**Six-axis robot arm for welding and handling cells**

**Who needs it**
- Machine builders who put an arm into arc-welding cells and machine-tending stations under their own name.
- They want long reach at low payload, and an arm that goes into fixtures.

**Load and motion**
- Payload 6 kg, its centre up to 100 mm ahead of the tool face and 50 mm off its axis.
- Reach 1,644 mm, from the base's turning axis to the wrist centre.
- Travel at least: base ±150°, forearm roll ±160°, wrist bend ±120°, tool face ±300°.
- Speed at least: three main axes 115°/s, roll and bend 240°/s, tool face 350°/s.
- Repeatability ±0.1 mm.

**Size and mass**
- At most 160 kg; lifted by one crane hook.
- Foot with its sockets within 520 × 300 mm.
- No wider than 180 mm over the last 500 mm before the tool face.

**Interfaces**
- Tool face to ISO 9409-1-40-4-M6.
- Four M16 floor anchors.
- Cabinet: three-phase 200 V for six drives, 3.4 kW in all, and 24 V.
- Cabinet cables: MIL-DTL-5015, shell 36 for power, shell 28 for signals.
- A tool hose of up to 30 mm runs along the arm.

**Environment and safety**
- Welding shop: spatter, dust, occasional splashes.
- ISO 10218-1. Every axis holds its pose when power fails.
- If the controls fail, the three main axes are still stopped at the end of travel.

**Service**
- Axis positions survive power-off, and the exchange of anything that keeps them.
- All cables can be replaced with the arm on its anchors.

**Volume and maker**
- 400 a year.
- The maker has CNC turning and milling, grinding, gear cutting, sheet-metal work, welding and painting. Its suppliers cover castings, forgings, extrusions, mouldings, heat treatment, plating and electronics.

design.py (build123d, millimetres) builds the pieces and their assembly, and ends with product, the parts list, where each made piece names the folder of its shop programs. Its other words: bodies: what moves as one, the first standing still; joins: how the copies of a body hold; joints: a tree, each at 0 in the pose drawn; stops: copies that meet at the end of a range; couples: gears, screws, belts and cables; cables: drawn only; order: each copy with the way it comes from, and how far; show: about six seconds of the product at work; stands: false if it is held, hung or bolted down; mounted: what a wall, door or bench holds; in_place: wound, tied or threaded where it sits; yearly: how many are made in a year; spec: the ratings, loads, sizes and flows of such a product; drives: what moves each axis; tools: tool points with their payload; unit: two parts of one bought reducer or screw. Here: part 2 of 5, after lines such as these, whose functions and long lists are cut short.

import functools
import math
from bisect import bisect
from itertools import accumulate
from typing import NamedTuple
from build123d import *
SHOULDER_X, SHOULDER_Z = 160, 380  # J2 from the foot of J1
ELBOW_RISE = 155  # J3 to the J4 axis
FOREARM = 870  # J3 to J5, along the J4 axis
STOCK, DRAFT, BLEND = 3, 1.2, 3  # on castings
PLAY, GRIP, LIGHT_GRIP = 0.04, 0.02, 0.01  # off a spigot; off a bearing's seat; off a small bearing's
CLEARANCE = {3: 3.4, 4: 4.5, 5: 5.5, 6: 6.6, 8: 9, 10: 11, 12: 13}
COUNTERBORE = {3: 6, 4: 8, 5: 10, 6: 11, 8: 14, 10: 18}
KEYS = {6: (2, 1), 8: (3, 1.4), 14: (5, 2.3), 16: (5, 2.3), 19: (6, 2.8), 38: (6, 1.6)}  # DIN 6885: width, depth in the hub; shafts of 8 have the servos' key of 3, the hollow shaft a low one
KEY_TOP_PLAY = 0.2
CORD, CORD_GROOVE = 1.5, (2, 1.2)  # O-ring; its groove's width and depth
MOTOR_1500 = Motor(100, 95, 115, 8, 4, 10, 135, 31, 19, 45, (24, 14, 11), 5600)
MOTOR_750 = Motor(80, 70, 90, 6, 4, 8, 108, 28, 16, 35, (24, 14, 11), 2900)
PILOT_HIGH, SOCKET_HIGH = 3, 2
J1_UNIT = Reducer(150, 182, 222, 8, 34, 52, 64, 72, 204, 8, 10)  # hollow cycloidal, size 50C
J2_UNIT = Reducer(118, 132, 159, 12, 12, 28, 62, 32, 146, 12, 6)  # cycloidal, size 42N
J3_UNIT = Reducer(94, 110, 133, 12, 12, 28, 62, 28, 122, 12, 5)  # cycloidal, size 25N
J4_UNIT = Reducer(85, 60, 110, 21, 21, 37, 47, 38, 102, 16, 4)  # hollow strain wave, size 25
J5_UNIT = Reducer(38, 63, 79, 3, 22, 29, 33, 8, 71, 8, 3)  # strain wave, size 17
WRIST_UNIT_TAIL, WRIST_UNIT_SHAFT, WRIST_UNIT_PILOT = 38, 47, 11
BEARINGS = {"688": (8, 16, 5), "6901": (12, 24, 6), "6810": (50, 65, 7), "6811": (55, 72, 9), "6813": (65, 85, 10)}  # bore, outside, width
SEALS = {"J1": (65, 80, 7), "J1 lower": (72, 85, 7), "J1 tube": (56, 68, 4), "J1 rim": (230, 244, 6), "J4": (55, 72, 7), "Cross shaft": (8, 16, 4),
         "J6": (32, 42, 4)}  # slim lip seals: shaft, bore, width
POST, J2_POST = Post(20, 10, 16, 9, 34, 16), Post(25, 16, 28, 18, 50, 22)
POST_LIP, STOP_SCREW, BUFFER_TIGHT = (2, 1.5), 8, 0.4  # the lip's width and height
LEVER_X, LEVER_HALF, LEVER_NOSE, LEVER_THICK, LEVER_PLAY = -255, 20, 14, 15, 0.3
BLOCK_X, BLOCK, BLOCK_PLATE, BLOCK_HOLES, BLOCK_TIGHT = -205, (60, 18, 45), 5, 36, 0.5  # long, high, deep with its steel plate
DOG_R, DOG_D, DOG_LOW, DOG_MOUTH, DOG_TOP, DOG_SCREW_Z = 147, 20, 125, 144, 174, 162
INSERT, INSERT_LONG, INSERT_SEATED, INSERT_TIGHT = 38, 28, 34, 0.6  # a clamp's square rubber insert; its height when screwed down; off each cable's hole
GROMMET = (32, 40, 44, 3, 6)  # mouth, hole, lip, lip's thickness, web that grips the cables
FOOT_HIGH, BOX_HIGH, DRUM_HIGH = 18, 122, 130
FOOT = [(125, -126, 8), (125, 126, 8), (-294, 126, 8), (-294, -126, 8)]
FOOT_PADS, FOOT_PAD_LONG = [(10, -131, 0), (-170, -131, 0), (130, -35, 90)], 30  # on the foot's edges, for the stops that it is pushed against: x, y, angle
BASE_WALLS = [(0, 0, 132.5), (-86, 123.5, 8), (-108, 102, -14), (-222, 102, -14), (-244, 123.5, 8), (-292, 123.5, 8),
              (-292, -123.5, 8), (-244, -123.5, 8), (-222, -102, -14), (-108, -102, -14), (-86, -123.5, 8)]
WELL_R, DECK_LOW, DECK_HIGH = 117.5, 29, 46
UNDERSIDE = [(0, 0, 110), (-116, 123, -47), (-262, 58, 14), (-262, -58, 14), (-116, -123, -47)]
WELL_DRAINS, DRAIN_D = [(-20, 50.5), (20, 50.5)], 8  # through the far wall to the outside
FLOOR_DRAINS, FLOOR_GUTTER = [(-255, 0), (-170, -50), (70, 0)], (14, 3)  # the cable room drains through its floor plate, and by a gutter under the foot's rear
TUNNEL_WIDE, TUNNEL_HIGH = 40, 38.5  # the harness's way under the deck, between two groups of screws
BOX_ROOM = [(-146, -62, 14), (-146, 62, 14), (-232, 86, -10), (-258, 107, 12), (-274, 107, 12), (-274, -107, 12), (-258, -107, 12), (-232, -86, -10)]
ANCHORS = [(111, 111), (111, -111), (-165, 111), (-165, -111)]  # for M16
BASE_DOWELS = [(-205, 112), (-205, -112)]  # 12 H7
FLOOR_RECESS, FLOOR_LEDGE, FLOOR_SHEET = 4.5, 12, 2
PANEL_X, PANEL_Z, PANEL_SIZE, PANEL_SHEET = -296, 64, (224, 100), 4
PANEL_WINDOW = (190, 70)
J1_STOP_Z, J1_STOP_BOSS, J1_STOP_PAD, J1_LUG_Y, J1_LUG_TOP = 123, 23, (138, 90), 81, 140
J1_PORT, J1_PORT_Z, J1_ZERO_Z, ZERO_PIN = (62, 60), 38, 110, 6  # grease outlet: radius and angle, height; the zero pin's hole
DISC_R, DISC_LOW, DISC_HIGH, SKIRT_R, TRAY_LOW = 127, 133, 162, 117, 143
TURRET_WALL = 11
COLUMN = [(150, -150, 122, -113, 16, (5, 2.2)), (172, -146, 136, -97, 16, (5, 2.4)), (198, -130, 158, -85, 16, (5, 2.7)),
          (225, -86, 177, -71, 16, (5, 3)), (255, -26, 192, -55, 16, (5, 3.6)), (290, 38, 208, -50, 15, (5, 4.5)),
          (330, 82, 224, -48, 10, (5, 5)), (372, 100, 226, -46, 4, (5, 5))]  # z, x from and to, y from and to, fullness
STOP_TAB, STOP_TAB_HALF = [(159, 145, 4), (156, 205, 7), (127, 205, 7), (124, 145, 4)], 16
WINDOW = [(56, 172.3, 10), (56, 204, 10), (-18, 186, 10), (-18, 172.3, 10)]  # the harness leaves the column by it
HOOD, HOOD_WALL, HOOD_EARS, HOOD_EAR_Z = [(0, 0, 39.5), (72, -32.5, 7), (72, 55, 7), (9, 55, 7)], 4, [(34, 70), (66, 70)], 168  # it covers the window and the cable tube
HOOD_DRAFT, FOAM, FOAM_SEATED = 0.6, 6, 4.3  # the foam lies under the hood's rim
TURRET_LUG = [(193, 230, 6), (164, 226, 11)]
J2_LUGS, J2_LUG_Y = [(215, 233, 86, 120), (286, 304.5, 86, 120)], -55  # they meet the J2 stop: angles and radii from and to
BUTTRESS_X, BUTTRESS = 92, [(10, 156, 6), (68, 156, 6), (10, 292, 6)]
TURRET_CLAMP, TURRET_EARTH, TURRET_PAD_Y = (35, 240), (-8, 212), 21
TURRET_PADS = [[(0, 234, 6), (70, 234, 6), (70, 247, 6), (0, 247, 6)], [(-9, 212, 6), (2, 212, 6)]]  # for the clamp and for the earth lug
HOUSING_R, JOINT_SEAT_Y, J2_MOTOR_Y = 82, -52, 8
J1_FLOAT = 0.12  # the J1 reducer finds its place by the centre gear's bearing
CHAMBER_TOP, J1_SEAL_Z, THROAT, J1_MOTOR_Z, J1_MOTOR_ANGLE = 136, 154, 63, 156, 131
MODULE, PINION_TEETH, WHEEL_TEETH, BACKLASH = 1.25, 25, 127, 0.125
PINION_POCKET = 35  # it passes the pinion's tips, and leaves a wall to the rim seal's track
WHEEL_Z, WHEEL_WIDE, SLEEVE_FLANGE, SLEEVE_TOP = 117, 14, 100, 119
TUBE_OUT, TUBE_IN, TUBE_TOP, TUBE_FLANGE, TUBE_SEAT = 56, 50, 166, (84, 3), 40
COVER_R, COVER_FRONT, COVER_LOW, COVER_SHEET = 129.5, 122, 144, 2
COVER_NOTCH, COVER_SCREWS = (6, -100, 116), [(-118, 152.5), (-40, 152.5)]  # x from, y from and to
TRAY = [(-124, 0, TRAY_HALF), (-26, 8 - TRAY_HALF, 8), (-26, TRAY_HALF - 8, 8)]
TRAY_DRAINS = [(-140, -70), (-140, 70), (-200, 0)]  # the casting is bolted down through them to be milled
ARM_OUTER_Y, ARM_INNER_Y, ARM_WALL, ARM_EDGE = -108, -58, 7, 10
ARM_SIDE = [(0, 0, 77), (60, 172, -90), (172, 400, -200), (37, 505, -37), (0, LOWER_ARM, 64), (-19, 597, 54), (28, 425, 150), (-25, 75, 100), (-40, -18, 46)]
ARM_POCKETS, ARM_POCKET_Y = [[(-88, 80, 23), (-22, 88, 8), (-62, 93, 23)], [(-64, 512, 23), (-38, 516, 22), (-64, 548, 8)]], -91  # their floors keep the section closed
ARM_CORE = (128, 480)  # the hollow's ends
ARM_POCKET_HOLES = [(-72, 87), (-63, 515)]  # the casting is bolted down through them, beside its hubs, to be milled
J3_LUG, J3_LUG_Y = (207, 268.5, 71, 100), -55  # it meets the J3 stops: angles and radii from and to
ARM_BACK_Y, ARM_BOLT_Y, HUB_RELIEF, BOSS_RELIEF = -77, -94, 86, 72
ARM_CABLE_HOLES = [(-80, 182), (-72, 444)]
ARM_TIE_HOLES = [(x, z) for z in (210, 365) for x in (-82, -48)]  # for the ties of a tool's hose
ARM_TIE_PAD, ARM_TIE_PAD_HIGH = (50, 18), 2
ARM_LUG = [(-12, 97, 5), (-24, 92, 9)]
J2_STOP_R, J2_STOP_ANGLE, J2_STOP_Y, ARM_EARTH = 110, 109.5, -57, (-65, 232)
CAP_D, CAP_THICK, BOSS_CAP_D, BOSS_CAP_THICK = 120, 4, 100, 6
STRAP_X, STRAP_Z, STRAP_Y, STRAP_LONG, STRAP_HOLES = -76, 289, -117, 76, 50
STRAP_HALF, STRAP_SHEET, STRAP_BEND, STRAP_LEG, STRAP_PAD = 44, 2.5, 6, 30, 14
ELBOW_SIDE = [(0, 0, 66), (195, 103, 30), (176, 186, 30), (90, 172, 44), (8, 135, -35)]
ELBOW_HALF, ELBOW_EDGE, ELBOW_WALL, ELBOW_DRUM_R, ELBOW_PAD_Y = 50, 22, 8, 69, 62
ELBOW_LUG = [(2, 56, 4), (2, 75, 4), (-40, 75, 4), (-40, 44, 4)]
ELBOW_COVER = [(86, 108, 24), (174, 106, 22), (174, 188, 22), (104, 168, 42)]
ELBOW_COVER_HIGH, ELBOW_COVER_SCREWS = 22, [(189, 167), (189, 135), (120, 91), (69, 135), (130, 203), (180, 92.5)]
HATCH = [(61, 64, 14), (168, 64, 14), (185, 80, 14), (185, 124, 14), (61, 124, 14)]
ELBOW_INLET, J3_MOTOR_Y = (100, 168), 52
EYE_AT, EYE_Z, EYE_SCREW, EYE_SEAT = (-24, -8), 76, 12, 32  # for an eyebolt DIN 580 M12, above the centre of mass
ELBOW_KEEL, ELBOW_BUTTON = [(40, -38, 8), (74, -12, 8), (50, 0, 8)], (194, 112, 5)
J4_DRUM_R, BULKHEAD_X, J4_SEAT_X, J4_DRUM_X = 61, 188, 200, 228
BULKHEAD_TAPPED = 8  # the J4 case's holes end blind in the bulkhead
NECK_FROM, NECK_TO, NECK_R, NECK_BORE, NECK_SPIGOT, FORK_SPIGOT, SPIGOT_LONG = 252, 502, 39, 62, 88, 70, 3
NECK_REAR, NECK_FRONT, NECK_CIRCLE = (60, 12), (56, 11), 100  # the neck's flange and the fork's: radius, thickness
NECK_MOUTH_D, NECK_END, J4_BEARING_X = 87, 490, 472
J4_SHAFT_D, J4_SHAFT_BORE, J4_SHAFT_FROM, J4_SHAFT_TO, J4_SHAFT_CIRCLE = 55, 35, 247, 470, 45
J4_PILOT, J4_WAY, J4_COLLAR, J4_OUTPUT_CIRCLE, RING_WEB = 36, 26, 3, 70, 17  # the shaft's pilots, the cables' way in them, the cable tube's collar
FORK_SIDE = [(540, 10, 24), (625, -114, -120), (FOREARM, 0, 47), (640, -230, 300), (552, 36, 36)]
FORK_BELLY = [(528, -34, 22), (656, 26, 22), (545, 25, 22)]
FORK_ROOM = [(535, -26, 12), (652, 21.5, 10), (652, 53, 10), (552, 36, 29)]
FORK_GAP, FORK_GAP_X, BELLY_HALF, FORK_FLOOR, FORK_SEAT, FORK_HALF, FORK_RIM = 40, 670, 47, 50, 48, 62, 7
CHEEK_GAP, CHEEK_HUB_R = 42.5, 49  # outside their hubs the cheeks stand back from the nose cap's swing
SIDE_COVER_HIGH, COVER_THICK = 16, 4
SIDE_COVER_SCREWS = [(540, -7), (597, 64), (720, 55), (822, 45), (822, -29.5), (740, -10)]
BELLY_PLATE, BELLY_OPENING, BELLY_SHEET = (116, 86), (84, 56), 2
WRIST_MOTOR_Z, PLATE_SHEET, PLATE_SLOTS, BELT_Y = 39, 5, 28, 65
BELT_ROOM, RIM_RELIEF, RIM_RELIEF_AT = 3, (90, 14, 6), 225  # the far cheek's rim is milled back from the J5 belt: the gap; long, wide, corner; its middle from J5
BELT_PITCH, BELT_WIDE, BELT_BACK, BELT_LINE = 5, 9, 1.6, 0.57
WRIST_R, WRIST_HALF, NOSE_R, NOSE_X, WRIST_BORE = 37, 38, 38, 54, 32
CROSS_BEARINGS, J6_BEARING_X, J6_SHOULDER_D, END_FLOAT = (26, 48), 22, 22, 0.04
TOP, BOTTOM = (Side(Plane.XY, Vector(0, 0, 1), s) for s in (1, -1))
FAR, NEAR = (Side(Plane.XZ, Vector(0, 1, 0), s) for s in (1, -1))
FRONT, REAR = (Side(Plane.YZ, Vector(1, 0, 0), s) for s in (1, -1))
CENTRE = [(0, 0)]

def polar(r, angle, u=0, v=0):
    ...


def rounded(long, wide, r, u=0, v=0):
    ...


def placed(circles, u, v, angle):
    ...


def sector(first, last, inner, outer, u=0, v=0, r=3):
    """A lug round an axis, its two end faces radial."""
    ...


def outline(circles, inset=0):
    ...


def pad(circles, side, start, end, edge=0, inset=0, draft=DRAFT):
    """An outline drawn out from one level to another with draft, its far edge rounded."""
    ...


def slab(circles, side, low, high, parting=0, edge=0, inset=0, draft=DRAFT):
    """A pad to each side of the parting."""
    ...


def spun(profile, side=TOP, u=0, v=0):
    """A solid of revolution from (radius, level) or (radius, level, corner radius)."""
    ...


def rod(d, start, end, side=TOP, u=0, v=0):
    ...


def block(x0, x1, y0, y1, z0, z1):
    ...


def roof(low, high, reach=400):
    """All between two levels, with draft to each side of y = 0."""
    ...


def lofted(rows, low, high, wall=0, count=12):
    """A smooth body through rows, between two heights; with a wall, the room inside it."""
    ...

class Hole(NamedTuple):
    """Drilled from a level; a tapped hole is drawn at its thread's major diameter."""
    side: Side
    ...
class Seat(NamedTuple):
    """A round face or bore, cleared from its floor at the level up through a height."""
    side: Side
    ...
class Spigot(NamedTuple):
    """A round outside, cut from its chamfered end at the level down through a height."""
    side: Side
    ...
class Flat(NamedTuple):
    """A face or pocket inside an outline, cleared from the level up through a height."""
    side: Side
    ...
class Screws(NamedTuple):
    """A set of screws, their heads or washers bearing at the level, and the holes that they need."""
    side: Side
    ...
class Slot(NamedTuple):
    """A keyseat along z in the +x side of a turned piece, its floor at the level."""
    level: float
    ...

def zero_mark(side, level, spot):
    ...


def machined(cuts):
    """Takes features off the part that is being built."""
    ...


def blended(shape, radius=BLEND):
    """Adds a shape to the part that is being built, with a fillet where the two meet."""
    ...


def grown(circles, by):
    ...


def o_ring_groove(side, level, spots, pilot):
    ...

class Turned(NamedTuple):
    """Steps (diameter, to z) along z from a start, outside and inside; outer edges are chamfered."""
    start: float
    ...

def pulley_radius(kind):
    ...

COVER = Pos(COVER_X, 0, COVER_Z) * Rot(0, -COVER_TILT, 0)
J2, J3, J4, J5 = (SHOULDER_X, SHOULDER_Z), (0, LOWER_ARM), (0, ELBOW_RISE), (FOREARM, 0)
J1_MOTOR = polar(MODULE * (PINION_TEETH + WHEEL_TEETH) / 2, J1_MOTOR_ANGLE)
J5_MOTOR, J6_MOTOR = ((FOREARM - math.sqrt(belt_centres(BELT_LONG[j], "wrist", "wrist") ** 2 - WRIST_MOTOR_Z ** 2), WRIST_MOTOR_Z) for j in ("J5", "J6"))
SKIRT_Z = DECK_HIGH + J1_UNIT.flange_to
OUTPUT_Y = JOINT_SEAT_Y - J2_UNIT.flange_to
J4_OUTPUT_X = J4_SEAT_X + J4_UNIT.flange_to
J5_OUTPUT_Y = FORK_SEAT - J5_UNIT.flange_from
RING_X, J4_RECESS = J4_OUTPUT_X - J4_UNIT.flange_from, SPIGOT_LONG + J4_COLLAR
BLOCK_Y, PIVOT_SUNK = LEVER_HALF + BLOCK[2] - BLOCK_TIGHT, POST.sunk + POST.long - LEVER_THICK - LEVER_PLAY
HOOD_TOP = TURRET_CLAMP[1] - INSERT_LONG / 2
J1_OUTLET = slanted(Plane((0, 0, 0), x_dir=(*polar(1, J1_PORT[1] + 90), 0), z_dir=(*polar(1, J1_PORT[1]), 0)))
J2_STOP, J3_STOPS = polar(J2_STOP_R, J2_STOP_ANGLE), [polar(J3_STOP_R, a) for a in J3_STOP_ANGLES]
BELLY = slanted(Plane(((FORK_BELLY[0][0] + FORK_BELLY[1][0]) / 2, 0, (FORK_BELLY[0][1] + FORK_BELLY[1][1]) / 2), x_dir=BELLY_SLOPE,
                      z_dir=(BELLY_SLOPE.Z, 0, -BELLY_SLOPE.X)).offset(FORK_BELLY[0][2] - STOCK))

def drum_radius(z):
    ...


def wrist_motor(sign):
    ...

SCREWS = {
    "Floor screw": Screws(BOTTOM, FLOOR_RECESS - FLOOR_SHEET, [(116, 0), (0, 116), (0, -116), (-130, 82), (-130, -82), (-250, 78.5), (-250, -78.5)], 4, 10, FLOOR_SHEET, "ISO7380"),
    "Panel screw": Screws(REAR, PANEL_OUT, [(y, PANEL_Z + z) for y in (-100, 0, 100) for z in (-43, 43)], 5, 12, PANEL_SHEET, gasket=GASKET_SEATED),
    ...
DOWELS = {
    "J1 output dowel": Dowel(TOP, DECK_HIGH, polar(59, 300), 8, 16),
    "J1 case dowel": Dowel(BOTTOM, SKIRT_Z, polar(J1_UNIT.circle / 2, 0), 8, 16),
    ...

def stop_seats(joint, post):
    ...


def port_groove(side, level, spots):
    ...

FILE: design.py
# ================================================================ base
@functools.cache
def base_outside():
    with BuildPart() as base:
        add(pad(FOOT, TOP, -STOCK, FOOT_HIGH, edge=3))
        add(pad(BASE_WALLS, TOP, -STOCK, BOX_HIGH, edge=2))
        fillet(base.edges(Select.NEW).filter_by_position(Axis.Z, 0, FOOT_HIGH + 1), BLEND)
        add([pad(placed(rounded(FOOT_PAD_LONG, 10, 3), *at), TOP, -STOCK, FOOT_HIGH - 4, edge=1) for at in FOOT_PADS])
        blended(pad([(0, 0, DISC_R - 0.3)], TOP, BOX_HIGH - 2, J1_LUG_TOP), 2)  # cast as high as the lugs, to lie on both while its foot is milled
        blended(pad(rounded(*J1_STOP_PAD, 10, BLOCK_X), TOP, BOX_HIGH - 2, BOX_HIGH + STOCK), 2)
        lug = J1_LUG_Y - BLOCK_Y + STOCK
        blended([pad(rounded(BLOCK[0] + 10, lug, 4, BLOCK_X, s * (J1_LUG_Y - lug / 2)), TOP, BOX_HIGH - 2, J1_LUG_TOP, edge=1.5) for s in (-1, 1)], 2)
        top, boss = J1_LUG_TOP + 1, J1_UNIT.output / 2 + 10
        add(spun([(0, DECK_HIGH + 6), (boss, DECK_HIGH + 6), (boss + 6, DECK_HIGH, BLEND), (WELL_R, DECK_HIGH, 5), (WELL_R + 2.4, top), (0, top)]), mode=Mode.SUBTRACT)
    return base.part


@functools.cache
def base_room():
    with BuildPart() as room:
        add(pad(UNDERSIDE, TOP, -STOCK - 1, DECK_LOW + 1, edge=5))
        add(spun([(0, DECK_LOW - STOCK), (74, DECK_LOW - STOCK), (80, DECK_LOW + 2), (0, DECK_LOW + 2)]), mode=Mode.SUBTRACT)
        add(slab(BOX_ROOM, TOP, FOOT_HIGH, BOX_HIGH - 12, parting=FOOT_HIGH + 8, edge=5))
        add([pad(rounded(160, TUNNEL_WIDE, 10, -80), TOP, FOOT_HIGH, TUNNEL_HIGH, edge=8), pad([(0, 0, TUBE_FLANGE[0] / 2 - 2)], TOP, FOOT_HIGH, TUBE_SEAT - STOCK, edge=2)])
        add(pad([(LEVER_X, 0, POST.boss_r + 2)], TOP, BOX_HIGH, J1_STOP_Z - J1_STOP_BOSS, edge=3), mode=Mode.SUBTRACT)
        fillet(room.edges(Select.LAST).sort_by(Axis.Z)[-1], BLEND)
        add(pad(rounded(*PANEL_WINDOW, 10, 0, PANEL_Z), REAR, PANEL_X - 8, PANEL_X + 16))
        add(pad([(0, 0, TUBE_OUT / 2 - STOCK)], TOP, DECK_LOW - 6, DECK_HIGH + 7))
    return room.part


BASE_CUTS = [
    Flat(BOTTOM, 0, grown(FOOT, 6), STOCK + 1),
    Flat(BOTTOM, FLOOR_RECESS, grown(UNDERSIDE, FLOOR_LEDGE + 1), FLOOR_RECESS, band=FLOOR_LEDGE + 3),
    Seat(BOTTOM, DECK_LOW, CENTRE, 160, STOCK + 1, cored=44),
    Seat(BOTTOM, TUBE_SEAT, CENTRE, TUBE_FLANGE[0] + 2, TUBE_SEAT - DECK_LOW, cored=44),
    Flat(BOTTOM, FLOOR_GUTTER[1], rounded(40, FLOOR_GUTTER[0], 6, PANEL_X), FLOOR_GUTTER[1]),
    Hole(BOTTOM, 0, ANCHORS, 18, FOOT_HIGH), Hole(BOTTOM, 0, BASE_DOWELS, 12, FOOT_HIGH, "ream"),
    SCREWS["J1 output screw"].clear()._replace(depth=DECK_HIGH - DECK_LOW + 6), SCREWS["J1 tube screw"].tapped(through=DECK_HIGH - TUBE_SEAT), SCREWS["Floor screw"].tapped(),
    Seat(TOP, DRUM_HIGH, CENTRE, 2 * DISC_R + 8, J1_LUG_TOP - DRUM_HIGH + 1, cored=2 * WELL_R),
    Seat(TOP, DRUM_HIGH - SEALS["J1 rim"][2], CENTRE, SEALS["J1 rim"][1], SEALS["J1 rim"][2], cored=2 * WELL_R, mouth=SEALS["J1 rim"][2]),
    Seat(TOP, DECK_HIGH + 3, CENTRE, J1_UNIT.output + 28, STOCK + 1, cored=44),
    Seat(TOP, DECK_HIGH, CENTRE, J1_UNIT.output, 3, cored=44, mouth=3),
    Seat(TOP, DECK_LOW - 1, CENTRE, TUBE_OUT + 0.2, DECK_HIGH - DECK_LOW + 1, cored=TUBE_OUT - 2 * STOCK - 2),
    DOWELS["J1 output dowel"].hole(), port_groove(TOP, DECK_HIGH, [polar(*J1_PORT)]), Hole(TOP, DECK_HIGH, [polar(*J1_PORT)], 6, DECK_HIGH - J1_PORT_Z, through=False),
    Flat(TOP, J1_STOP_Z, rounded(J1_STOP_PAD[0] + 6, 2 * BLOCK_Y, 10, BLOCK_X), J1_LUG_TOP - J1_STOP_Z + 1),
    Seat(TOP, J1_STOP_Z - PIVOT_SUNK, [(LEVER_X, 0)], POST.across, PIVOT_SUNK, mouth=PIVOT_SUNK), SCREWS["J1 stop screw"].tapped(through=J1_STOP_BOSS - PIVOT_SUNK),
    Seat(TOP, FOOT_HIGH - 2, ANCHORS, 32, 3),
    Flat(REAR, PANEL_X, rounded(PANEL_SIZE[0] + 2, PANEL_SIZE[1] + 2, 10, 0, PANEL_Z), 7, band=22), SCREWS["Panel screw"].tapped(through=16),
]
BASE_FIXING = Hole(TOP, DECK_HIGH, SCREWS["Well plug"].spots, SCREWS["Well plug"].tapped().drill, DECK_HIGH - DECK_LOW)
BASE_JIG = [Hole(J1_OUTLET, drum_radius(J1_PORT_Z), [(0, J1_PORT_Z)], 6.8, drum_radius(J1_PORT_Z) - J1_PORT[0] + 6, through=False, point=118), SCREWS["J1 outlet plug"].tapped(),
            Hole(FAR, drum_radius(J1_ZERO_Z), [(0, J1_ZERO_Z)], ZERO_PIN, drum_radius(J1_ZERO_Z) - WELL_R, "ream"), SCREWS["Well plug"].tapped(),
            Hole(FAR, drum_radius(DECK_HIGH), WELL_DRAINS, DRAIN_D, drum_radius(DECK_HIGH) - WELL_R + 8),
            *(SCREWS[f"{name} buffer screw"].clear(over=1) for name in ("Near", "Far"))]


def make_base():
    with BuildPart() as base:
        add(base_outside())
        add(base_room(), mode=Mode.SUBTRACT)
        machined([*BASE_CUTS, BASE_FIXING, *BASE_JIG])
    return base.part


# ================================================================ turret and its cover
@functools.cache
def turret_outside():
    with BuildPart() as turret:
        add(spun([(0, DISC_LOW - 1), (DISC_R, DISC_LOW - 1), (DISC_R, DISC_HIGH - 10, 8), (DISC_R - 12, DISC_HIGH + 1), (0, DISC_HIGH + 1)]) & roof(DISC_LOW, DISC_HIGH))
        add(rod(2 * SKIRT_R, SKIRT_Z - 8, DISC_LOW + 6) & roof(SKIRT_Z - STOCK - 2, DISC_HIGH))
        blended(pad(TRAY, TOP, TRAY_LOW - 1, DISC_HIGH + 1, draft=0) & roof(TRAY_LOW, DISC_HIGH), 2)
        blended(lofted(COLUMN, COLUMN[0][0], COLUMN[-1][0]), 2 * BLEND)
        near, far = JOINT_SEAT_Y - STOCK, J2_MOTOR_Y + STOCK
        blended(spun([(0, near), (HOUSING_R - 1.5, near), (HOUSING_R, 0), (HOUSING_R - 0.5, far), (0, far)], FAR, *J2), 4)
        add(slab(TURRET_LUG, FAR, -14, 8, edge=3))
        blended(slab(STOP_TAB, FAR, -STOP_TAB_HALF, STOP_TAB_HALF, edge=3))
        add([*(pad(p, FAR, 8, TURRET_PAD_Y + STOCK) for p in TURRET_PADS), *(pad(sector(*lug, *J2), FAR, 0, J2_LUG_Y, edge=1) for lug in J2_LUGS)])
        add(pad(BUTTRESS, FRONT, BUTTRESS_X - 12, BUTTRESS_X + 12, draft=0) & pad(rounded(16, 200, 3, BUTTRESS_X, 220), FAR, 0, 90))
    return turret.part


@functools.cache
def turret_room():
    """The gear chamber, the hollow of the column, and the window that the harness leaves by."""
    with BuildPart() as room:
        add(lofted(COLUMN, DISC_HIGH + 0.5, 284, TURRET_WALL, count=8))
        add(pad(WINDOW, FAR, 24, -6))
        chamber, throat = J1_UNIT.body / 2 - STOCK, THROAT / 2 - 2
        add(spun([(0, SKIRT_Z - 9), (chamber, SKIRT_Z - 9), (chamber - 1, CHAMBER_TOP - STOCK, 4), (throat, CHAMBER_TOP - STOCK), (throat - 1, DISC_HIGH + 6), (0, DISC_HIGH + 6)]))
    return room.part


def joint_room(unit, motor, motor_y, wall, centre):
    """The cored bore of a shoulder or elbow housing."""
    near, floor, bore, pilot = JOINT_SEAT_Y - STOCK - 1, motor_y - wall, unit.body / 2 - STOCK, motor.pilot / 2 - STOCK
    return spun([(0, near), (bore, near), (bore - 1, floor, 3), (pilot, floor), (pilot - 0.5, motor_y + STOCK + 1), (0, motor_y + STOCK + 1)], FAR, *centre)


def shoulder_room():
    return joint_room(J2_UNIT, MOTOR_1500, J2_MOTOR_Y, 27, J2)


def joint_cuts(joint, unit, motor, motor_y, wall, centre, face):
    deep = unit.length - unit.flange_to + 2
    return [
        Seat(NEAR, JOINT_SEAT_Y, [centre], face, STOCK + 1, cored=unit.body - 2 * STOCK - 2),
        Seat(NEAR, JOINT_SEAT_Y + deep, [centre], unit.body, deep, cored=motor.pilot - 2 * STOCK - 2, mouth=deep - CORD_GROOVE[1]),
        o_ring_groove(NEAR, JOINT_SEAT_Y, [centre], unit.body), SCREWS[f"{joint} case screw"].tapped(), DOWELS[f"{joint} case dowel"].hole(),
        Seat(FAR, motor_y, [centre], face, STOCK + 9, cored=motor.pilot - 2 * STOCK - 2),
        Seat(FAR, motor_y - wall - 1, [centre], motor.pilot, wall + 1, cored=motor.pilot - 2 * STOCK - 2, mouth=wall + 1 - CORD_GROOVE[1], in_line=True),
        o_ring_groove(FAR, motor_y, [centre], motor.pilot), SCREWS[f"{joint} motor screw"].tapped(), SCREWS[f"{joint} grease plug"].tapped(through=wall),
    ]


TURRET_CUTS = [
    Seat(BOTTOM, SKIRT_Z, CENTRE, 2 * SKIRT_R + 8, STOCK + 3, cored=J1_UNIT.body - 2 * STOCK - 2),
    Seat(BOTTOM, CHAMBER_TOP, CENTRE, J1_UNIT.body + J1_FLOAT, CHAMBER_TOP - SKIRT_Z, cored=56, mouth=CHAMBER_TOP - SKIRT_Z - CORD_GROOVE[1]),
    o_ring_groove(BOTTOM, SKIRT_Z, CENTRE, J1_UNIT.body),
    Seat(BOTTOM, CHAMBER_TOP + BEARINGS["6813"][2], CENTRE, BEARINGS["6813"][1] - GRIP, BEARINGS["6813"][2], cored=56, mouth=BEARINGS["6813"][2]),
    Seat(BOTTOM, J1_SEAL_Z, CENTRE, SEALS["J1"][1], 8, cored=56, mouth=8),
    Seat(BOTTOM, J1_SEAL_Z + SEALS["J1 tube"][2], CENTRE, SEALS["J1 tube"][1], SEALS["J1 tube"][2], cored=56, mouth=SEALS["J1 tube"][2]),
    Seat(BOTTOM, TUBE_TOP + 3, CENTRE, THROAT, TUBE_TOP + 3 - J1_SEAL_Z, cored=54),
    Spigot(BOTTOM, SKIRT_Z, CENTRE, SEALS["J1 rim"][0], DISC_LOW - 1 - SKIRT_Z, 2 * SKIRT_R),
    Flat(BOTTOM, DOG_MOUTH, rounded(40, 2 * STOP_TAB_HALF + 20, 10, DOG_R + 4), STOCK + 1),
    Seat(BOTTOM, DOG_TOP, [(DOG_R, 0)], DOG_D, DOG_TOP - DOG_MOUTH, mouth=DOG_TOP - DOG_MOUTH),
    SCREWS["J1 case screw"].tapped(), DOWELS["J1 case dowel"].hole(),
    Flat(TOP, J1_MOTOR_Z, rounded(MOTOR_750.frame + 6, MOTOR_750.frame + 6, 10, *J1_MOTOR), DISC_HIGH - J1_MOTOR_Z + 1),
    Seat(TOP, J1_MOTOR_Z - 4, [J1_MOTOR], MOTOR_750.pilot, 4, mouth=4 - CORD_GROOVE[1]), o_ring_groove(TOP, J1_MOTOR_Z, [J1_MOTOR], MOTOR_750.pilot),
    Seat(TOP, WHEEL_Z - 9, [J1_MOTOR], PINION_POCKET, J1_MOTOR_Z - WHEEL_Z + 5), SCREWS["J1 motor screw"].tapped(),
    Seat(TOP, DISC_HIGH - 3, SCREWS["J1 grease plug"].spots, 18, 4), SCREWS["J1 grease plug"].tapped(through=DISC_HIGH - 3 - CHAMBER_TOP),
    Seat(TOP, DISC_HIGH - 2, SCREWS["Dress plug"].spots, 20, 40), SCREWS["Dress plug"].tapped(),
    *joint_cuts("J2", J2_UNIT, MOTOR_1500, J2_MOTOR_Y, 24, J2, 2 * HOUSING_R + 6),
    *(Flat(FAR, TURRET_PAD_Y, grown(p, 4), STOCK + 1) for p in TURRET_PADS), SCREWS["Turret clamp screw"].tapped(), SCREWS["Turret earth screw"].tapped(),
    Hole(FAR, SEALS["J1 rim"][0] / 2, [(0, J1_ZERO_Z)], ZERO_PIN, 8, "ream", False),
]
TURRET_DRAINS = Hole(TOP, DISC_HIGH, TRAY_DRAINS, CLEARANCE[6], DISC_HIGH - TRAY_LOW)
TURRET_JIG = [*(SCREWS[f"{name} screw"].tapped() for name in ("Near cover", "Far cover", "Hood")), SCREWS["Dog screw"].clear()._replace(depth=SCREWS["Dog screw"].grip + 1)]


def make_turret():
    with BuildPart() as turret:
        add(turret_outside())
        add([turret_room(), shoulder_room()], mode=Mode.SUBTRACT)
        machined([*TURRET_CUTS, TURRET_DRAINS, *TURRET_JIG])
    return turret.part


def over_deck(lift, lean=0):
    """All that stands more than lift off the turret's deck and off the far wall of its column; lean is the draft of its upright face."""
    wall, r, fall = COLUMN[0][4], 2 * BLEND, math.tan(math.radians(DRAFT))
    floor = [(y, DISC_HIGH + r - y * fall, r) for y in (wall + r, DISC_R)]
    back = wall + r - (SHOULDER_Z - DISC_HIGH) * math.tan(math.radians(lean))
    return pad([*floor, (DISC_R, SHOULDER_Z, r), (back, SHOULDER_Z, r)], FRONT, -DISC_R, DISC_R, inset=lift, draft=0)


def hood_body(wall=0):
    return pad(HOOD, TOP, J1_MOTOR_Z, HOOD_TOP - wall, edge=HOOD_WALL + 1 - wall, inset=wall)


def hood_notch():
    """The cables leave by it, and the clamp's insert shuts it."""
    wide = INSERT_SEATED - 2
    return pad(rounded(wide, wide + INSERT_SEATED, 2, TURRET_CLAMP[0], TURRET_PAD_Y), TOP, HOOD_TOP + 1, HOOD_TOP - HOOD_WALL - 1)


def make_harness_hood():
    with BuildPart() as hood:
        add([hood_body(), *(pad(rounded(14, 20, 4, u, v - 3), TOP, DISC_HIGH, HOOD_EAR_Z) for u, v in HOOD_EARS)])
        add(over_deck(FOAM_SEATED, HOOD_DRAFT), mode=Mode.INTERSECT)
        add([pad([(*p, 5)], TOP, HOOD_EAR_Z, J1_MOTOR_Z) & over_deck(0) for p in HOOD_EARS])
        add([hood_body(HOOD_WALL), hood_notch()], mode=Mode.SUBTRACT)
        machined([SCREWS["Hood screw"].clear()])
    return hood.part


def make_hood_seal():
    sunk = (FOAM - FOAM_SEATED) / 2
    with BuildPart() as strip:
        add(hood_body())
        add([hood_body(HOOD_WALL), over_deck(FOAM - sunk)], mode=Mode.SUBTRACT)
        add(over_deck(-sunk), mode=Mode.INTERSECT)
    return strip.part


COVER_HOLES = [(p.X, p.Z) for p in ((COVER.inverse() * Pos(x, 0, z)).position for x, z in COVER_SCREWS)]


def cover_top_outline():
    back, near, far = COVER_NOTCH
    front = COVER_FRONT - 2
    return [(0, 0, COVER_R), (front, 2 - COVER_R, 2), (front, near - 2, 2), (back + 16, near + 16, -16), (back + 16, far - 16, -16), (front, far + 2, 2), (front, COVER_R - 2, 2)]


def make_cover_top():
    with BuildPart() as top:
        extrude(outline(cover_top_outline()), COVER_SHEET)
    return top.part


def make_cover_wall():
    """It hangs from one sheet's thickness below z = 0 of the cover's tilted frame, and ends level."""
    with BuildPart() as wall:
        with BuildSketch(Plane.XY.offset(-COVER_SHEET)):
            with Locations((COVER_R, 0)):
                SlotCenterToCenter(2 * COVER_R, 2 * COVER_R)
                SlotCenterToCenter(2 * COVER_R, 2 * (COVER_R - COVER_SHEET), mode=Mode.SUBTRACT)
        extrude(amount=-COVER_R)
        split(bisect_by=Plane.YZ.offset(COVER_FRONT), keep=Keep.BOTTOM)
        split(bisect_by=Plane(COVER.inverse() * Pos(0, 0, COVER_LOW)), keep=Keep.TOP)
        machined([Hole(FAR, COVER_R, COVER_HOLES, CLEARANCE[4], 2 * COVER_R)])
    return wall.part


# ================================================================ lower arm
ARM_PARTING = (ARM_OUTER_Y + ARM_INNER_Y) / 2
ARM_JOINTS = [((0, 0), HUB_RELIEF, J2_UNIT, CAP_D), (J3, BOSS_RELIEF, J3_UNIT, BOSS_CAP_D)]
STRAP_PADS = [rounded(STRAP_PAD, STRAP_LONG - 4, 5, STRAP_X + s * (STRAP_HALF + 2 - STRAP_PAD / 2), STRAP_Z) for s in (-1, 1)]


def arm_relief(centre, r):
    """Room on the inner side for a reducer's case."""
    floor = ARM_BACK_Y + STOCK
    return spun([(0, floor), (r, floor, 6), (r + 30, floor + 26), (0, floor + 26)], FAR, *centre)

@functools.cache
def lower_arm_outside():
    with BuildPart() as arm:
        add(slab(ARM_SIDE, FAR, ARM_OUTER_Y, ARM_INNER_Y, ARM_PARTING, edge=ARM_EDGE))
        add([arm_relief(centre, r) for centre, r, _, _ in ARM_JOINTS], mode=Mode.SUBTRACT)
        blended([pad(p, FAR, ARM_OUTER_Y + ARM_EDGE - 1, STRAP_Y - 8, edge=2) for p in STRAP_PADS])
        add(pad([(*J2_STOP, J2_POST.boss_r)], FAR, ARM_BACK_Y - 2, J2_STOP_Y + STOCK))
        first, last, _, outer = J3_LUG
        add([pad(sector(*way, 50, outer - 1, *J3), FAR, J3_LUG_Y + 5, ARM_BACK_Y + STOCK + 1) for way in ((first - 40, first + 4), (last - 4, last + 30))], mode=Mode.SUBTRACT)  # the buffers' way in
        add(pad(sector(*J3_LUG, *J3), FAR, ARM_BACK_Y - 2, J3_LUG_Y, edge=1) - rod(2 * J3_LUG[2], ARM_BACK_Y - 3, 0, FAR, *J3))
        add(slab(ARM_LUG, FAR, ARM_PARTING - 10, ARM_PARTING + 8, ARM_PARTING, edge=2))
        add([pad(rounded(*ARM_TIE_PAD, 5, (a[0] + b[0]) / 2, a[1]), FAR, ARM_OUTER_Y + 1, ARM_OUTER_Y - ARM_TIE_PAD_HIGH, edge=1) for a, b in (ARM_TIE_HOLES[:2], ARM_TIE_HOLES[2:])])
        add([pad(p, FAR, ARM_OUTER_Y - 1, ARM_POCKET_Y, edge=5, draft=3) for p in ARM_POCKETS], mode=Mode.SUBTRACT)
    return arm.part


@functools.cache
def lower_arm_room():
    with BuildPart() as room:
        add(slab(ARM_SIDE, FAR, ARM_OUTER_Y + ARM_WALL, ARM_INNER_Y - ARM_WALL, ARM_PARTING, edge=4, inset=ARM_WALL))
        add(slab(rounded(300, ARM_CORE[1] - ARM_CORE[0], 20, ARM_CABLE_HOLES[0][0], sum(ARM_CORE) / 2), FAR, ARM_OUTER_Y + ARM_WALL - 1, ARM_INNER_Y - ARM_WALL + 1, ARM_PARTING, edge=14), mode=Mode.INTERSECT)
        add([pad([(*c, GROMMET[1] / 2 - STOCK)], FAR, ARM_INNER_Y + 1, ARM_INNER_Y - ARM_WALL - 6) for c in ARM_CABLE_HOLES])
    return room.part


LOWER_ARM_CUTS = [
    *(cut for centre, r, unit, _ in ARM_JOINTS for cut in (Seat(FAR, ARM_BACK_Y, [centre], 2 * r - 4, STOCK + 1), Seat(FAR, OUTPUT_Y, [centre], unit.output, 3, mouth=3), port_groove(FAR, OUTPUT_Y, [centre]))),
    Seat(FAR, ARM_INNER_Y - ARM_WALL - 1, ARM_CABLE_HOLES, GROMMET[1], ARM_WALL + 2, cored=GROMMET[1] - 2 * STOCK - 2),
    *stop_seats("J2", J2_POST), Seat(FAR, SCREWS["Arm earth screw"].mouth, [ARM_EARTH], 26, 2), SCREWS["Arm earth screw"].tapped(through=ARM_WALL - 1),
    *(Seat(NEAR, ARM_OUTER_Y + CAP_THICK, [centre], cap + 0.6, CAP_THICK + 1) for centre, _, _, cap in ARM_JOINTS),
    *(cut for j in ("J2", "J3") for cut in (SCREWS[f"{j} output screw"].sunk(ARM_BOLT_Y - ARM_OUTER_Y - CAP_THICK), SCREWS[f"{j} output screw"].clear(), DOWELS[f"{j} output dowel"].hole()._replace(point=118, beyond=0),
                                            SCREWS[f"{j} outlet plug"].sunk(ARM_BOLT_Y - ARM_OUTER_Y - CAP_THICK)._replace(d=COUNTERBORE[8]), SCREWS[f"{j} outlet plug"].tapped(through=OUTPUT_Y - ARM_BOLT_Y))),
    Hole(NEAR, ARM_OUTER_Y, [polar(J2_UNIT.circle / 2, 90), polar(J3_UNIT.circle / 2, 270, *J3)], ZERO_PIN, ARM_BACK_Y - ARM_OUTER_Y, "ream"),
    SCREWS["Shoulder cap screw"].tapped(), SCREWS["Boss cap screw"].tapped(),
    *(Flat(NEAR, ARM_OUTER_Y, rounded(22, STRAP_LONG + 20, 10, STRAP_X + s * (STRAP_HALF + 11 - PLAY), STRAP_Z), 18) for s in (-1, 1)),
]
ARM_FIXING = [Hole(NEAR, ARM_OUTER_Y, ARM_TIE_HOLES, CLEARANCE[5], ARM_INNER_Y - ARM_OUTER_Y, over=ARM_TIE_PAD_HIGH),
              Hole(NEAR, ARM_POCKET_Y, ARM_POCKET_HOLES, CLEARANCE[6], ARM_INNER_Y - ARM_POCKET_Y)]
LOWER_ARM_JIG = [SCREWS[f"{name} strap screw"].tapped(through=STRAP_PAD - 1) for name in ("Front", "Rear")]


def make_lower_arm():
    with BuildPart() as arm:
        add(lower_arm_outside())
        add(lower_arm_room(), mode=Mode.SUBTRACT)
        machined([*LOWER_ARM_CUTS, *ARM_FIXING, *LOWER_ARM_JIG])
    return arm.part


# ================================================================ elbow
ELBOW_RIM, J3_WALL = 12, 22


@functools.cache
def elbow_outside():
    near, far, front = JOINT_SEAT_Y - STOCK, J3_MOTOR_Y + STOCK, J4_DRUM_X + STOCK
    with BuildPart() as elbow:
        add(slab(ELBOW_SIDE, FAR, -ELBOW_HALF, ELBOW_HALF, edge=ELBOW_EDGE))
        blended(spun([(0, 160), (46, 160), (J4_DRUM_R + 0.5, BULKHEAD_X, 20), (J4_DRUM_R, front), (0, front + 4)], FRONT, *J4), 4)
        blended(pad(ELBOW_COVER, FAR, -20, -ELBOW_PAD_Y - STOCK, inset=-0.9))
        add(pad(HATCH, FAR, 0, ELBOW_PAD_Y + STOCK, inset=-1.3))
        blended(spun([(0, near), (ELBOW_DRUM_R - 1.3, near), (ELBOW_DRUM_R, 0), (ELBOW_DRUM_R - 1.3, far), (0, far)], FAR))
        blended(slab(ELBOW_LUG, FAR, -ELBOW_HALF + 2, 10, edge=2), 2)
        add([pad([(*p, POST.boss_r)], FAR, -12, near) for p in J3_STOPS])
        add([slab(ELBOW_KEEL, FAR, -12, 20, edge=3), pad([ELBOW_BUTTON], FAR, -30, -ELBOW_PAD_Y, edge=2)])
    return elbow.part


@functools.cache
def elbow_room():
    bore, throat = J4_UNIT.flange / 2 - STOCK, J4_UNIT.body / 2 - 1
    with BuildPart() as room:
        add(slab(ELBOW_SIDE, FAR, ELBOW_WALL - ELBOW_HALF, ELBOW_HALF - ELBOW_WALL, edge=ELBOW_EDGE - ELBOW_WALL, inset=ELBOW_WALL))
        add(block(20, BULKHEAD_X, -70, 70, -70, 230), mode=Mode.INTERSECT)
        add([rod(2 * ELBOW_DRUM_R - 2, -70, 70, FAR), *(pad([(*p, POST.boss_r - 1)], FAR, -ELBOW_HALF, -15, edge=3) for p in J3_STOPS)], mode=Mode.SUBTRACT)
        add(pad(ELBOW_COVER, FAR, -ELBOW_PAD_Y - STOCK - 1, -18, inset=ELBOW_RIM))
        add(pad(HATCH, FAR, ELBOW_PAD_Y + STOCK + 1, 18, inset=10, draft=0.5))
        add(pad([(*ELBOW_INLET, GROMMET[1] / 2 - STOCK)], FAR, ELBOW_HALF + 1, 30))
        add(spun([(0, BULKHEAD_X - 4), (throat, BULKHEAD_X - 4), (throat, J4_SEAT_X + STOCK), (bore, J4_SEAT_X + STOCK, 3), (bore, J4_DRUM_X + 9), (0, J4_DRUM_X + 9)], FRONT, *J4))
    return room.part


def elbow_joint_room():
    return joint_room(J3_UNIT, MOTOR_750, J3_MOTOR_Y, J3_WALL, (0, 0))


ELBOW_CUTS = [
    *joint_cuts("J3", J3_UNIT, MOTOR_750, J3_MOTOR_Y, J3_WALL, (0, 0), 2 * ELBOW_DRUM_R + 2),
    *stop_seats("J3", POST),
    Flat(NEAR, -ELBOW_PAD_Y, grown(ELBOW_COVER, 3), STOCK + 1, band=ELBOW_RIM + 5), SCREWS["Elbow cover screw"].tapped(),
    Flat(FAR, ELBOW_PAD_Y, grown(HATCH, 3), STOCK + 1, band=15), SCREWS["Hatch screw"].tapped(), SCREWS["Clip screw"].tapped(),
    Seat(FAR, ELBOW_HALF - ELBOW_WALL - 1, [ELBOW_INLET], GROMMET[1], ELBOW_WALL + 2, cored=GROMMET[1] - 2 * STOCK - 2),
    Seat(FRONT, J4_DRUM_X, [J4], 2 * J4_DRUM_R + 8, STOCK + 2, cored=J4_UNIT.flange - 2 * STOCK - 2),
    Seat(FRONT, J4_SEAT_X, [J4], J4_UNIT.flange, J4_DRUM_X - J4_SEAT_X, cored=J4_UNIT.body - 4, mouth=J4_DRUM_X - J4_SEAT_X),
    Seat(FRONT, BULKHEAD_X - 1, [J4], J4_UNIT.body + 4, J4_SEAT_X - BULKHEAD_X + 1, cored=J4_UNIT.body - 4),
    SCREWS["J4 case screw"].tapped()._replace(depth=BULKHEAD_TAPPED), DOWELS["J4 case dowel"].hole(),
    Seat(TOP, EYE_Z, [EYE_AT], EYE_SEAT, STOCK + 1), Hole(TOP, EYE_Z, [EYE_AT], EYE_SCREW, 21, "tap", False),
]


def make_elbow():
    with BuildPart() as elbow:
        add(elbow_outside())
        add([elbow_room(), elbow_joint_room()], mode=Mode.SUBTRACT)
        machined(ELBOW_CUTS)
    return elbow.part


# ================================================================ cast covers
class Lid(NamedTuple):
    """A shallow shell with a boss for each screw; it lies on the face that the screws are tapped in."""
    circles: list
    screws: Screws
    high: float
    edge: float
    inset: float = 0

    def level(self, above):
        return self.screws.level + self.screws.side.sign * (above - self.screws.grip)

    def outside(self):
        return pad(self.circles, self.screws.side, self.level(-2), self.level(self.high), self.edge, self.inset)

    def room(self):
        hollow = pad(self.circles, self.screws.side, self.level(-3), self.level(self.high - COVER_THICK), self.edge - COVER_THICK, self.inset + COVER_THICK)
        return hollow.cut(*(pad([(*p, 7)], self.screws.side, self.level(self.high), self.level(-4)) for p in self.screws.spots))

    def cuts(self):
        under = self.screws.side._replace(sign=-self.screws.side.sign)
        return [Flat(under, self.level(0), grown(self.circles, 2), 3, band=18), self.screws.sunk(self.high - self.screws.grip + 1), self.screws.clear()]


ELBOW_LID = Lid(ELBOW_COVER, SCREWS["Elbow cover screw"], ELBOW_COVER_HIGH, 16)
NEAR_LID, FAR_LID = (Lid(FORK_SIDE, SCREWS[f"{name} belt cover screw"], SIDE_COVER_HIGH, 9, 1.3) for name in ("Near", "Far"))


def lid_part(lid):
    with BuildPart() as cover:
        add(lid.outside())
        add(lid.room(), mode=Mode.SUBTRACT)
        machined(lid.cuts())
    return cover.part


def make_elbow_cover():
    return lid_part(ELBOW_LID)


def make_near_belt_cover():
    return lid_part(NEAR_LID)


def make_far_belt_cover():
    with BuildPart() as cover:
        add(lid_part(NEAR_LID))
        mirror(about=Plane.XZ, mode=Mode.REPLACE)
    return cover.part


# ================================================================ neck
def about_j4(cut):
    """A feature of the elbow as a piece on the J4 axis has it."""
    return cut._replace(spots=[(u, v - ELBOW_RISE) for u, v in cut.spots])


J4_BEARING = BEARINGS["6811"]
NECK = Turned(NECK_FROM - SPIGOT_LONG, [(NECK_SPIGOT - PLAY, NECK_FROM), (2 * NECK_REAR[0], NECK_FROM + NECK_REAR[1]), (NECK_MOUTH_D, NECK_END)],
              [(NECK_BORE - 2, J4_BEARING_X - 4), (NECK_BORE + 4, J4_BEARING_X), (J4_BEARING[1] - GRIP, NECK_END)])
NECK_JIG = [about_j4(SCREWS["Neck rear screw"].clear()._replace(side=REAR, level=NECK_FROM)), about_j4(DOWELS["Neck rear dowel"].mate(NECK_REAR[1])),
            zero_mark(TOP, NECK_MOUTH_D / 2, (NECK_END - 3, 0))]


def neck_outside():
    a, rear_r, mouth_r = NECK_FROM + NECK_REAR[1] + 2, NECK_REAR[0] + 2, NECK_MOUTH_D / 2 + 2
    first, last = NECK.start - STOCK, NECK_END + STOCK
    body = spun([(0, first - 4), (rear_r, first - 4), (rear_r, a), (NECK_R + 4, a + 3, 2), (NECK_R, a + 22, 60), (NECK_R, NECK_END - 34, 60),
                 (mouth_r, NECK_END - 10, 10), (mouth_r, last + 4), (0, last + 4)], FRONT)
    return body & slab(rounded(last - first, 200, 10, (first + last) / 2), TOP, -70, 70)


def neck_room():
    return rod(NECK_BORE, NECK_FROM - 10, NECK_TO + 10, FRONT)


def make_neck():
    with BuildPart() as neck:
        add(neck_outside())
        add(neck_room(), mode=Mode.SUBTRACT)
        add(Solid.revolve(NECK.face(), 360, Axis.Z).moved(FRONT.at(0, 0, 0)), mode=Mode.INTERSECT)
        machined(NECK_JIG)
    return neck.part


# ================================================================ fork
MOTOR_WINDOWS = [rounded(43, 46, 3, x, z - 1) for x, z in (J5_MOTOR, J6_MOTOR)]
MOTOR_WAY = (46, 47, 3.5)  # the window on each motor's own side is milled out for the belt's tensioning
MOTOR_PLATE = [(PLATE_SLOTS, 0, 8), (16, 16, 5), (-16, 16, 5), (-PLATE_SLOTS, 0, 8), (-16, -16, 5), (16, -16, 5)]
J5_BELT_ANGLE = math.degrees(math.atan2(WRIST_MOTOR_Z, J5_MOTOR[0] - FOREARM))
J5_BELT_WAY = placed(rounded(*RIM_RELIEF, RIM_RELIEF_AT, pulley_radius("wrist") + BELT_BACK + BELT_ROOM - RIM_RELIEF[1] / 2), *J5, J5_BELT_ANGLE)
J5_BELT_FLOOR = BELT_Y - BELT_WIDE / 2 - BELT_ROOM


@functools.cache
def fork_outside():
    r, rear = NECK_FRONT[0] + 1, NECK_TO - STOCK
    with BuildPart() as fork:
        add(slab(FORK_SIDE, FAR, -FORK_HALF - STOCK, FORK_HALF + STOCK))
        blended(slab(FORK_BELLY, FAR, -BELLY_HALF, BELLY_HALF, edge=3))
        blended(spun([(0, rear - 4), (r, rear), (r, NECK_TO + 20, 12), (38, NECK_TO + 44), (0, NECK_TO + 44)], FRONT))
        for s in (-1, 1):
            pocket = pad(FORK_SIDE, FAR, s * (FORK_HALF + STOCK + 1), s * FORK_FLOOR, edge=3, inset=FORK_RIM)
            add(pocket.cut(*(pad([(*p, 5.5)], FAR, s * (FORK_FLOOR - 1), s * (FORK_HALF + 6)) for p in SIDE_COVER_SCREWS)), mode=Mode.SUBTRACT)
    return fork.part


def fork_gap():
    hubs = [spun([(0, s * FORK_GAP), (CHEEK_HUB_R, s * FORK_GAP), (CHEEK_HUB_R + 4, s * (FORK_GAP + 4)), (0, s * (FORK_GAP + 4))], FAR, *J5) for s in (-1, 1)]
    return pad(rounded(280, 2 * CHEEK_GAP, 20, FORK_GAP_X + 140), TOP, -70, 95, draft=0).cut(*hubs)


@functools.cache
def fork_room():
    with BuildPart() as room:
        add(slab(FORK_ROOM, FAR, -FORK_GAP, FORK_GAP, edge=4))
        add(rod(NECK_BORE, NECK_TO - 9, NECK_TO + 32, FRONT))
        add([pad(w, FAR, -FORK_FLOOR - 1, FORK_FLOOR + 1, draft=0) for w in MOTOR_WINDOWS])
        add(pad(rounded(*BELLY_OPENING, 10), BELLY, STOCK + 1, -16, draft=0))
    return room.part


FORK_CUTS = [
    *(cut for side, name in ((FAR, "Far"), (NEAR, "Near")) for cut in (
        Flat(side, side.sign * FORK_HALF, grown(FORK_SIDE, 2), STOCK + 1, band=18), SCREWS[f"{name} belt cover screw"].tapped(),
        Flat(side, side.sign * FORK_SEAT, [(u + wrist_motor(side.sign)[0], v + WRIST_MOTOR_Z, r + 1.5) for u, v, r in MOTOR_PLATE], FORK_HALF - FORK_SEAT),
        Flat(side, side.sign * (FORK_GAP - 3), rounded(*MOTOR_WAY, wrist_motor(side.sign)[0], WRIST_MOTOR_Z - 1), FORK_HALF - FORK_GAP + 3, band=5),
        SCREWS[f"{name} plate screw"].tapped(through=FORK_SEAT - FORK_GAP + 2))),
    Flat(FAR, J5_BELT_FLOOR, J5_BELT_WAY, FORK_HALF - J5_BELT_FLOOR + 1),
    Seat(FAR, FORK_SEAT, [J5], J5_UNIT.flange + 1, FORK_HALF - FORK_SEAT), DOWELS["J5 case dowel"].hole(),
    Seat(FAR, FORK_GAP - 1, [J5], J5_UNIT.body, FORK_SEAT - FORK_GAP + 1, mouth=FORK_SEAT - FORK_GAP + 1, in_line=True), SCREWS["J5 case screw"].tapped(through=FORK_SEAT - FORK_GAP),
    Seat(NEAR, BEARINGS["6810"][2] - FORK_FLOOR, [J5], BEARINGS["6810"][1] - GRIP, BEARINGS["6810"][2] + 1, mouth=BEARINGS["6810"][2]),
    Seat(NEAR, 1 - FORK_GAP, [J5], J5_UNIT.body + 0.2, 4),  # the boring head passes through it to the reducer's seat
    Seat(REAR, NECK_TO, CENTRE, 2 * NECK_FRONT[0] + 10, STOCK + 3, cored=NECK_BORE - 2),
    Seat(REAR, NECK_TO + SPIGOT_LONG + 1, CENTRE, FORK_SPIGOT, SPIGOT_LONG + 1, cored=NECK_BORE - 2, mouth=SPIGOT_LONG + 1), SCREWS["Neck front screw"].tapped(),
    DOWELS["Neck front dowel"].hole(),
    Flat(BELLY, 0, rounded(BELLY_PLATE[0] + 6, 2 * BELLY_HALF + 20, 10), STOCK + 1), SCREWS["Belly screw"].tapped(through=13),
]
FORK_JIG = [zero_mark(TOP, FORK_SIDE[2][2] - 0.9, (FOREARM, -FORK_GAP - 3))]


def make_fork():
    with BuildPart() as fork:
        add(fork_outside())
        add([fork_room(), fork_gap()], mode=Mode.SUBTRACT)
        machined([*FORK_CUTS, *FORK_JIG])
    return fork.part


# ================================================================ wrist housing
def wrist_outside():
    half, front = WRIST_HALF + 2, NOSE_X + STOCK
    with BuildPart() as wrist:
        add(spun([(0, -half), (WRIST_R - 0.9, -half), (WRIST_R, 0), (WRIST_R - 0.9, half), (0, half)], FAR))
        blended(spun([(0, 0), (NOSE_R - 4, 0), (NOSE_R - 1.5, 42), (NOSE_R, 48), (NOSE_R, front + 1), (0, front + 1)], FRONT))
        add(slab(rounded(2 * front, 2 * front, 5), FAR, -half - 1, half + 1), mode=Mode.INTERSECT)
    return wrist.part


def wrist_room():
    return rod(WRIST_BORE - 5, -WRIST_HALF - 3, SCREWS["J5 output screw"].level - 2.5, FAR) + rod(BEARINGS["6901"][1] - 5, 0, NOSE_X + 5, FRONT)


WRIST_CUTS = [
    *(Seat(side, side.sign * WRIST_HALF, CENTRE, 2 * WRIST_R + 6, 3) for side in (NEAR, FAR)),
    Seat(NEAR, SCREWS["J5 output screw"].level, CENTRE, WRIST_BORE, WRIST_HALF + SCREWS["J5 output screw"].level, mouth=WRIST_HALF + SCREWS["J5 output screw"].level),
    SCREWS["Trunnion screw"].tapped(),
    Seat(FAR, J5_OUTPUT_Y + 2, CENTRE, J5_UNIT.body + 2, WRIST_HALF - J5_OUTPUT_Y - 2), Seat(FAR, J5_OUTPUT_Y, CENTRE, J5_UNIT.output, 2, mouth=2),
    DOWELS["J5 output dowel"].hole(), DOWELS["J6 case dowel"].hole(),
    Hole(FAR, J5_OUTPUT_Y, SCREWS["J5 output screw"].spots, CLEARANCE[4], SCREWS["J5 output screw"].grip),
    Seat(FRONT, NOSE_X, CENTRE, 2 * NOSE_R + 6, 5), Seat(FRONT, NOSE_X - 5, CENTRE, WRIST_UNIT_TAIL, 5, mouth=5),
    Seat(FRONT, J6_BEARING_X + 8, CENTRE, BEARINGS["6901"][1] + 4, NOSE_X - J6_BEARING_X - 13, cored=BEARINGS["6901"][1] - 6),
    Seat(FRONT, J6_BEARING_X, CENTRE, BEARINGS["6901"][1] - LIGHT_GRIP, 8, cored=BEARINGS["6901"][1] - 6, mouth=8),
    Seat(FRONT, 9, CENTRE, J6_SHOULDER_D, J6_BEARING_X - 9), SCREWS["J6 case screw"].tapped(),
]
WRIST_JIG = [zero_mark(TOP, WRIST_R - 0.8, (0, 3 - WRIST_HALF)),
             *(hole for tap in (SCREWS[f"Wrist {name} plug"].tapped()._replace(over=0.5) for name in ("grease", "outlet"))
               for hole in (Hole(tap.side, tap.level, tap.spots, tap.drill, WRIST_R - WRIST_BORE / 2, over=tap.over), tap))]


def make_wrist_housing():
    with BuildPart() as wrist:
        add(wrist_outside())
        add(wrist_room(), mode=Mode.SUBTRACT)
        machined([*WRIST_CUTS, *WRIST_JIG])
    return wrist.part


# ================================================================ turned pieces, each along its own z
def upright(cut):
    """A feature of the assembly as the turned piece has it."""
    return cut._replace(side=TOP, level=cut.level * cut.side.sign)


def end_on(cut):
    """A feature that faces along the forearm, as a piece that is turned about that axis has it."""
    return cut._replace(side=TOP if cut.side == FRONT else BOTTOM)


def turned_part(shape, cuts=()):
    with BuildPart() as piece:
        revolve(shape.face(), Axis.Z)
        machined(cuts)
    return piece.part


def keyway(shaft, start, end):
    wide, deep = KEYS[shaft]
    return block(0, shaft / 2 + deep, -wide / 2, wide / 2, start, end)


def key_top(shaft):
    return shaft / 2 + KEYS[shaft][1] - KEY_TOP_PLAY


def fixed_key(shaft, start, end):
    """The key that a bought shaft comes with."""
    return block(shaft / 2 - 1, key_top(shaft), -KEYS[shaft][0] / 2, KEYS[shaft][0] / 2, start, end)


def keyseat(shaft, middle, long):
    wide = KEYS[shaft][0]
    return Slot(key_top(shaft) - wide, wide, middle - long / 2, middle + long / 2, wide)


def set_screw_hole(bore, outside, z):
    return Hole(FRONT, outside, [(0, z)], 3, outside - bore / 2 - KEYS[bore][1] + 0.4, "tap")


def stop_sleeve(post):
    high = post.long + POST_LIP[1]
    return Turned(-post.sunk, [(post.across - PLAY, post.long), (post.across + 2 * POST_LIP[0], high)], [(CLEARANCE[STOP_SCREW], post.seat), (COUNTERBORE[STOP_SCREW], high)], 0.4)


DOG = Turned(DOG_LOW, [(DOG_D - PLAY, DOG_TOP)], chamfer=1)
DOG_JIG = [SCREWS["Dog screw"].tapped(through=DOG_D)._replace(spots=[(0, DOG_SCREW_Z)])]
PINION_FROM, PINION_TO = J1_MOTOR_Z - WHEEL_Z - WHEEL_WIDE - 1, J1_MOTOR_Z - WHEEL_Z + 1
PINION = Turned(PILOT_HIGH + 3, [(26, PINION_FROM), (MODULE * (PINION_TEETH + 2), PINION_TO)], [(MOTOR_750.shaft, PINION_TO)])
WHEEL = Turned(WHEEL_Z, [(MODULE * (WHEEL_TEETH + 2), WHEEL_Z + WHEEL_WIDE), (71, CHAMBER_TOP), (BEARINGS["6813"][0], J1_SEAL_Z - 2)],
               [(SLEEVE_FLANGE, SLEEVE_TOP), (TUBE_OUT + 2, J1_SEAL_Z - 2)])
WHEEL_CUTS = [SCREWS["J1 wheel screw"].sunk(WHEEL_WIDE - 8), SCREWS["J1 wheel screw"].clear()]
J1_TUBE = Turned(TUBE_SEAT - TUBE_FLANGE[1], [(TUBE_FLANGE[0], TUBE_SEAT), (TUBE_OUT, TUBE_TOP)], [(TUBE_IN, TUBE_TOP)], 1)
J1_TUBE_CUTS = [SCREWS["J1 tube screw"].clear()]
NECK_RING = Turned(RING_X, [(J4_UNIT.flange - 2 * PLAY, J4_DRUM_X + 0.5), (2 * NECK_REAR[0], NECK_FROM)], [(NECK_SPIGOT, NECK_FROM)])
NECK_RING_CUTS = [end_on(about_j4(cut)) for cut in (SCREWS["J4 case screw"].sunk(NECK_FROM - RING_X - RING_WEB), SCREWS["J4 case screw"].clear()._replace(side=REAR, level=RING_X, depth=RING_WEB),
                                                    SCREWS["Neck rear screw"].tapped(), DOWELS["Neck rear dowel"].hole(), DOWELS["Neck ring dowel"].hole())]
ADAPTER = Turned(J4_OUTPUT_X - SPIGOT_LONG, [(J4_PILOT - PLAY, J4_OUTPUT_X), (J4_UNIT.output - 1, J4_SHAFT_FROM), (J4_PILOT - PLAY, J4_SHAFT_FROM + SPIGOT_LONG)],
                 [(J4_WAY, J4_SHAFT_FROM + SPIGOT_LONG)])
ADAPTER_THICK = J4_SHAFT_FROM - J4_OUTPUT_X
ADAPTER_CUTS = [*(end_on(cut) for s in (SCREWS["J4 output screw"], SCREWS["Shaft rear screw"]) for cut in (s.sunk(ADAPTER_THICK - s.grip), s.clear())),
                *(end_on(DOWELS[name].mate(ADAPTER_THICK)._replace(level=J4_SHAFT_FROM)) for name in ("J4 output dowel", "Shaft rear dowel"))]
J4_SHAFT = Turned(J4_SHAFT_FROM, [(J4_SHAFT_D, J4_SHAFT_TO)], [(J4_PILOT, J4_SHAFT_FROM + SPIGOT_LONG + 1), (J4_SHAFT_BORE, J4_SHAFT_TO - SPIGOT_LONG - 1), (J4_PILOT, J4_SHAFT_TO)])
J4_SHAFT_JIG = [end_on(cut) for end in ("rear", "front") for cut in (SCREWS[f"Shaft {end} screw"].tapped(), DOWELS[f"Shaft {end} dowel"].hole()._replace(point=118, beyond=0))]
FORK_FLANGE = Turned(J4_SHAFT_TO - SPIGOT_LONG, [(J4_PILOT - PLAY, J4_SHAFT_TO), (J4_BEARING[0], NECK_TO - NECK_FRONT[1]), (2 * NECK_FRONT[0], NECK_TO), (FORK_SPIGOT - PLAY, NECK_TO + SPIGOT_LONG)],
                     [(J4_WAY, NECK_TO + SPIGOT_LONG)])
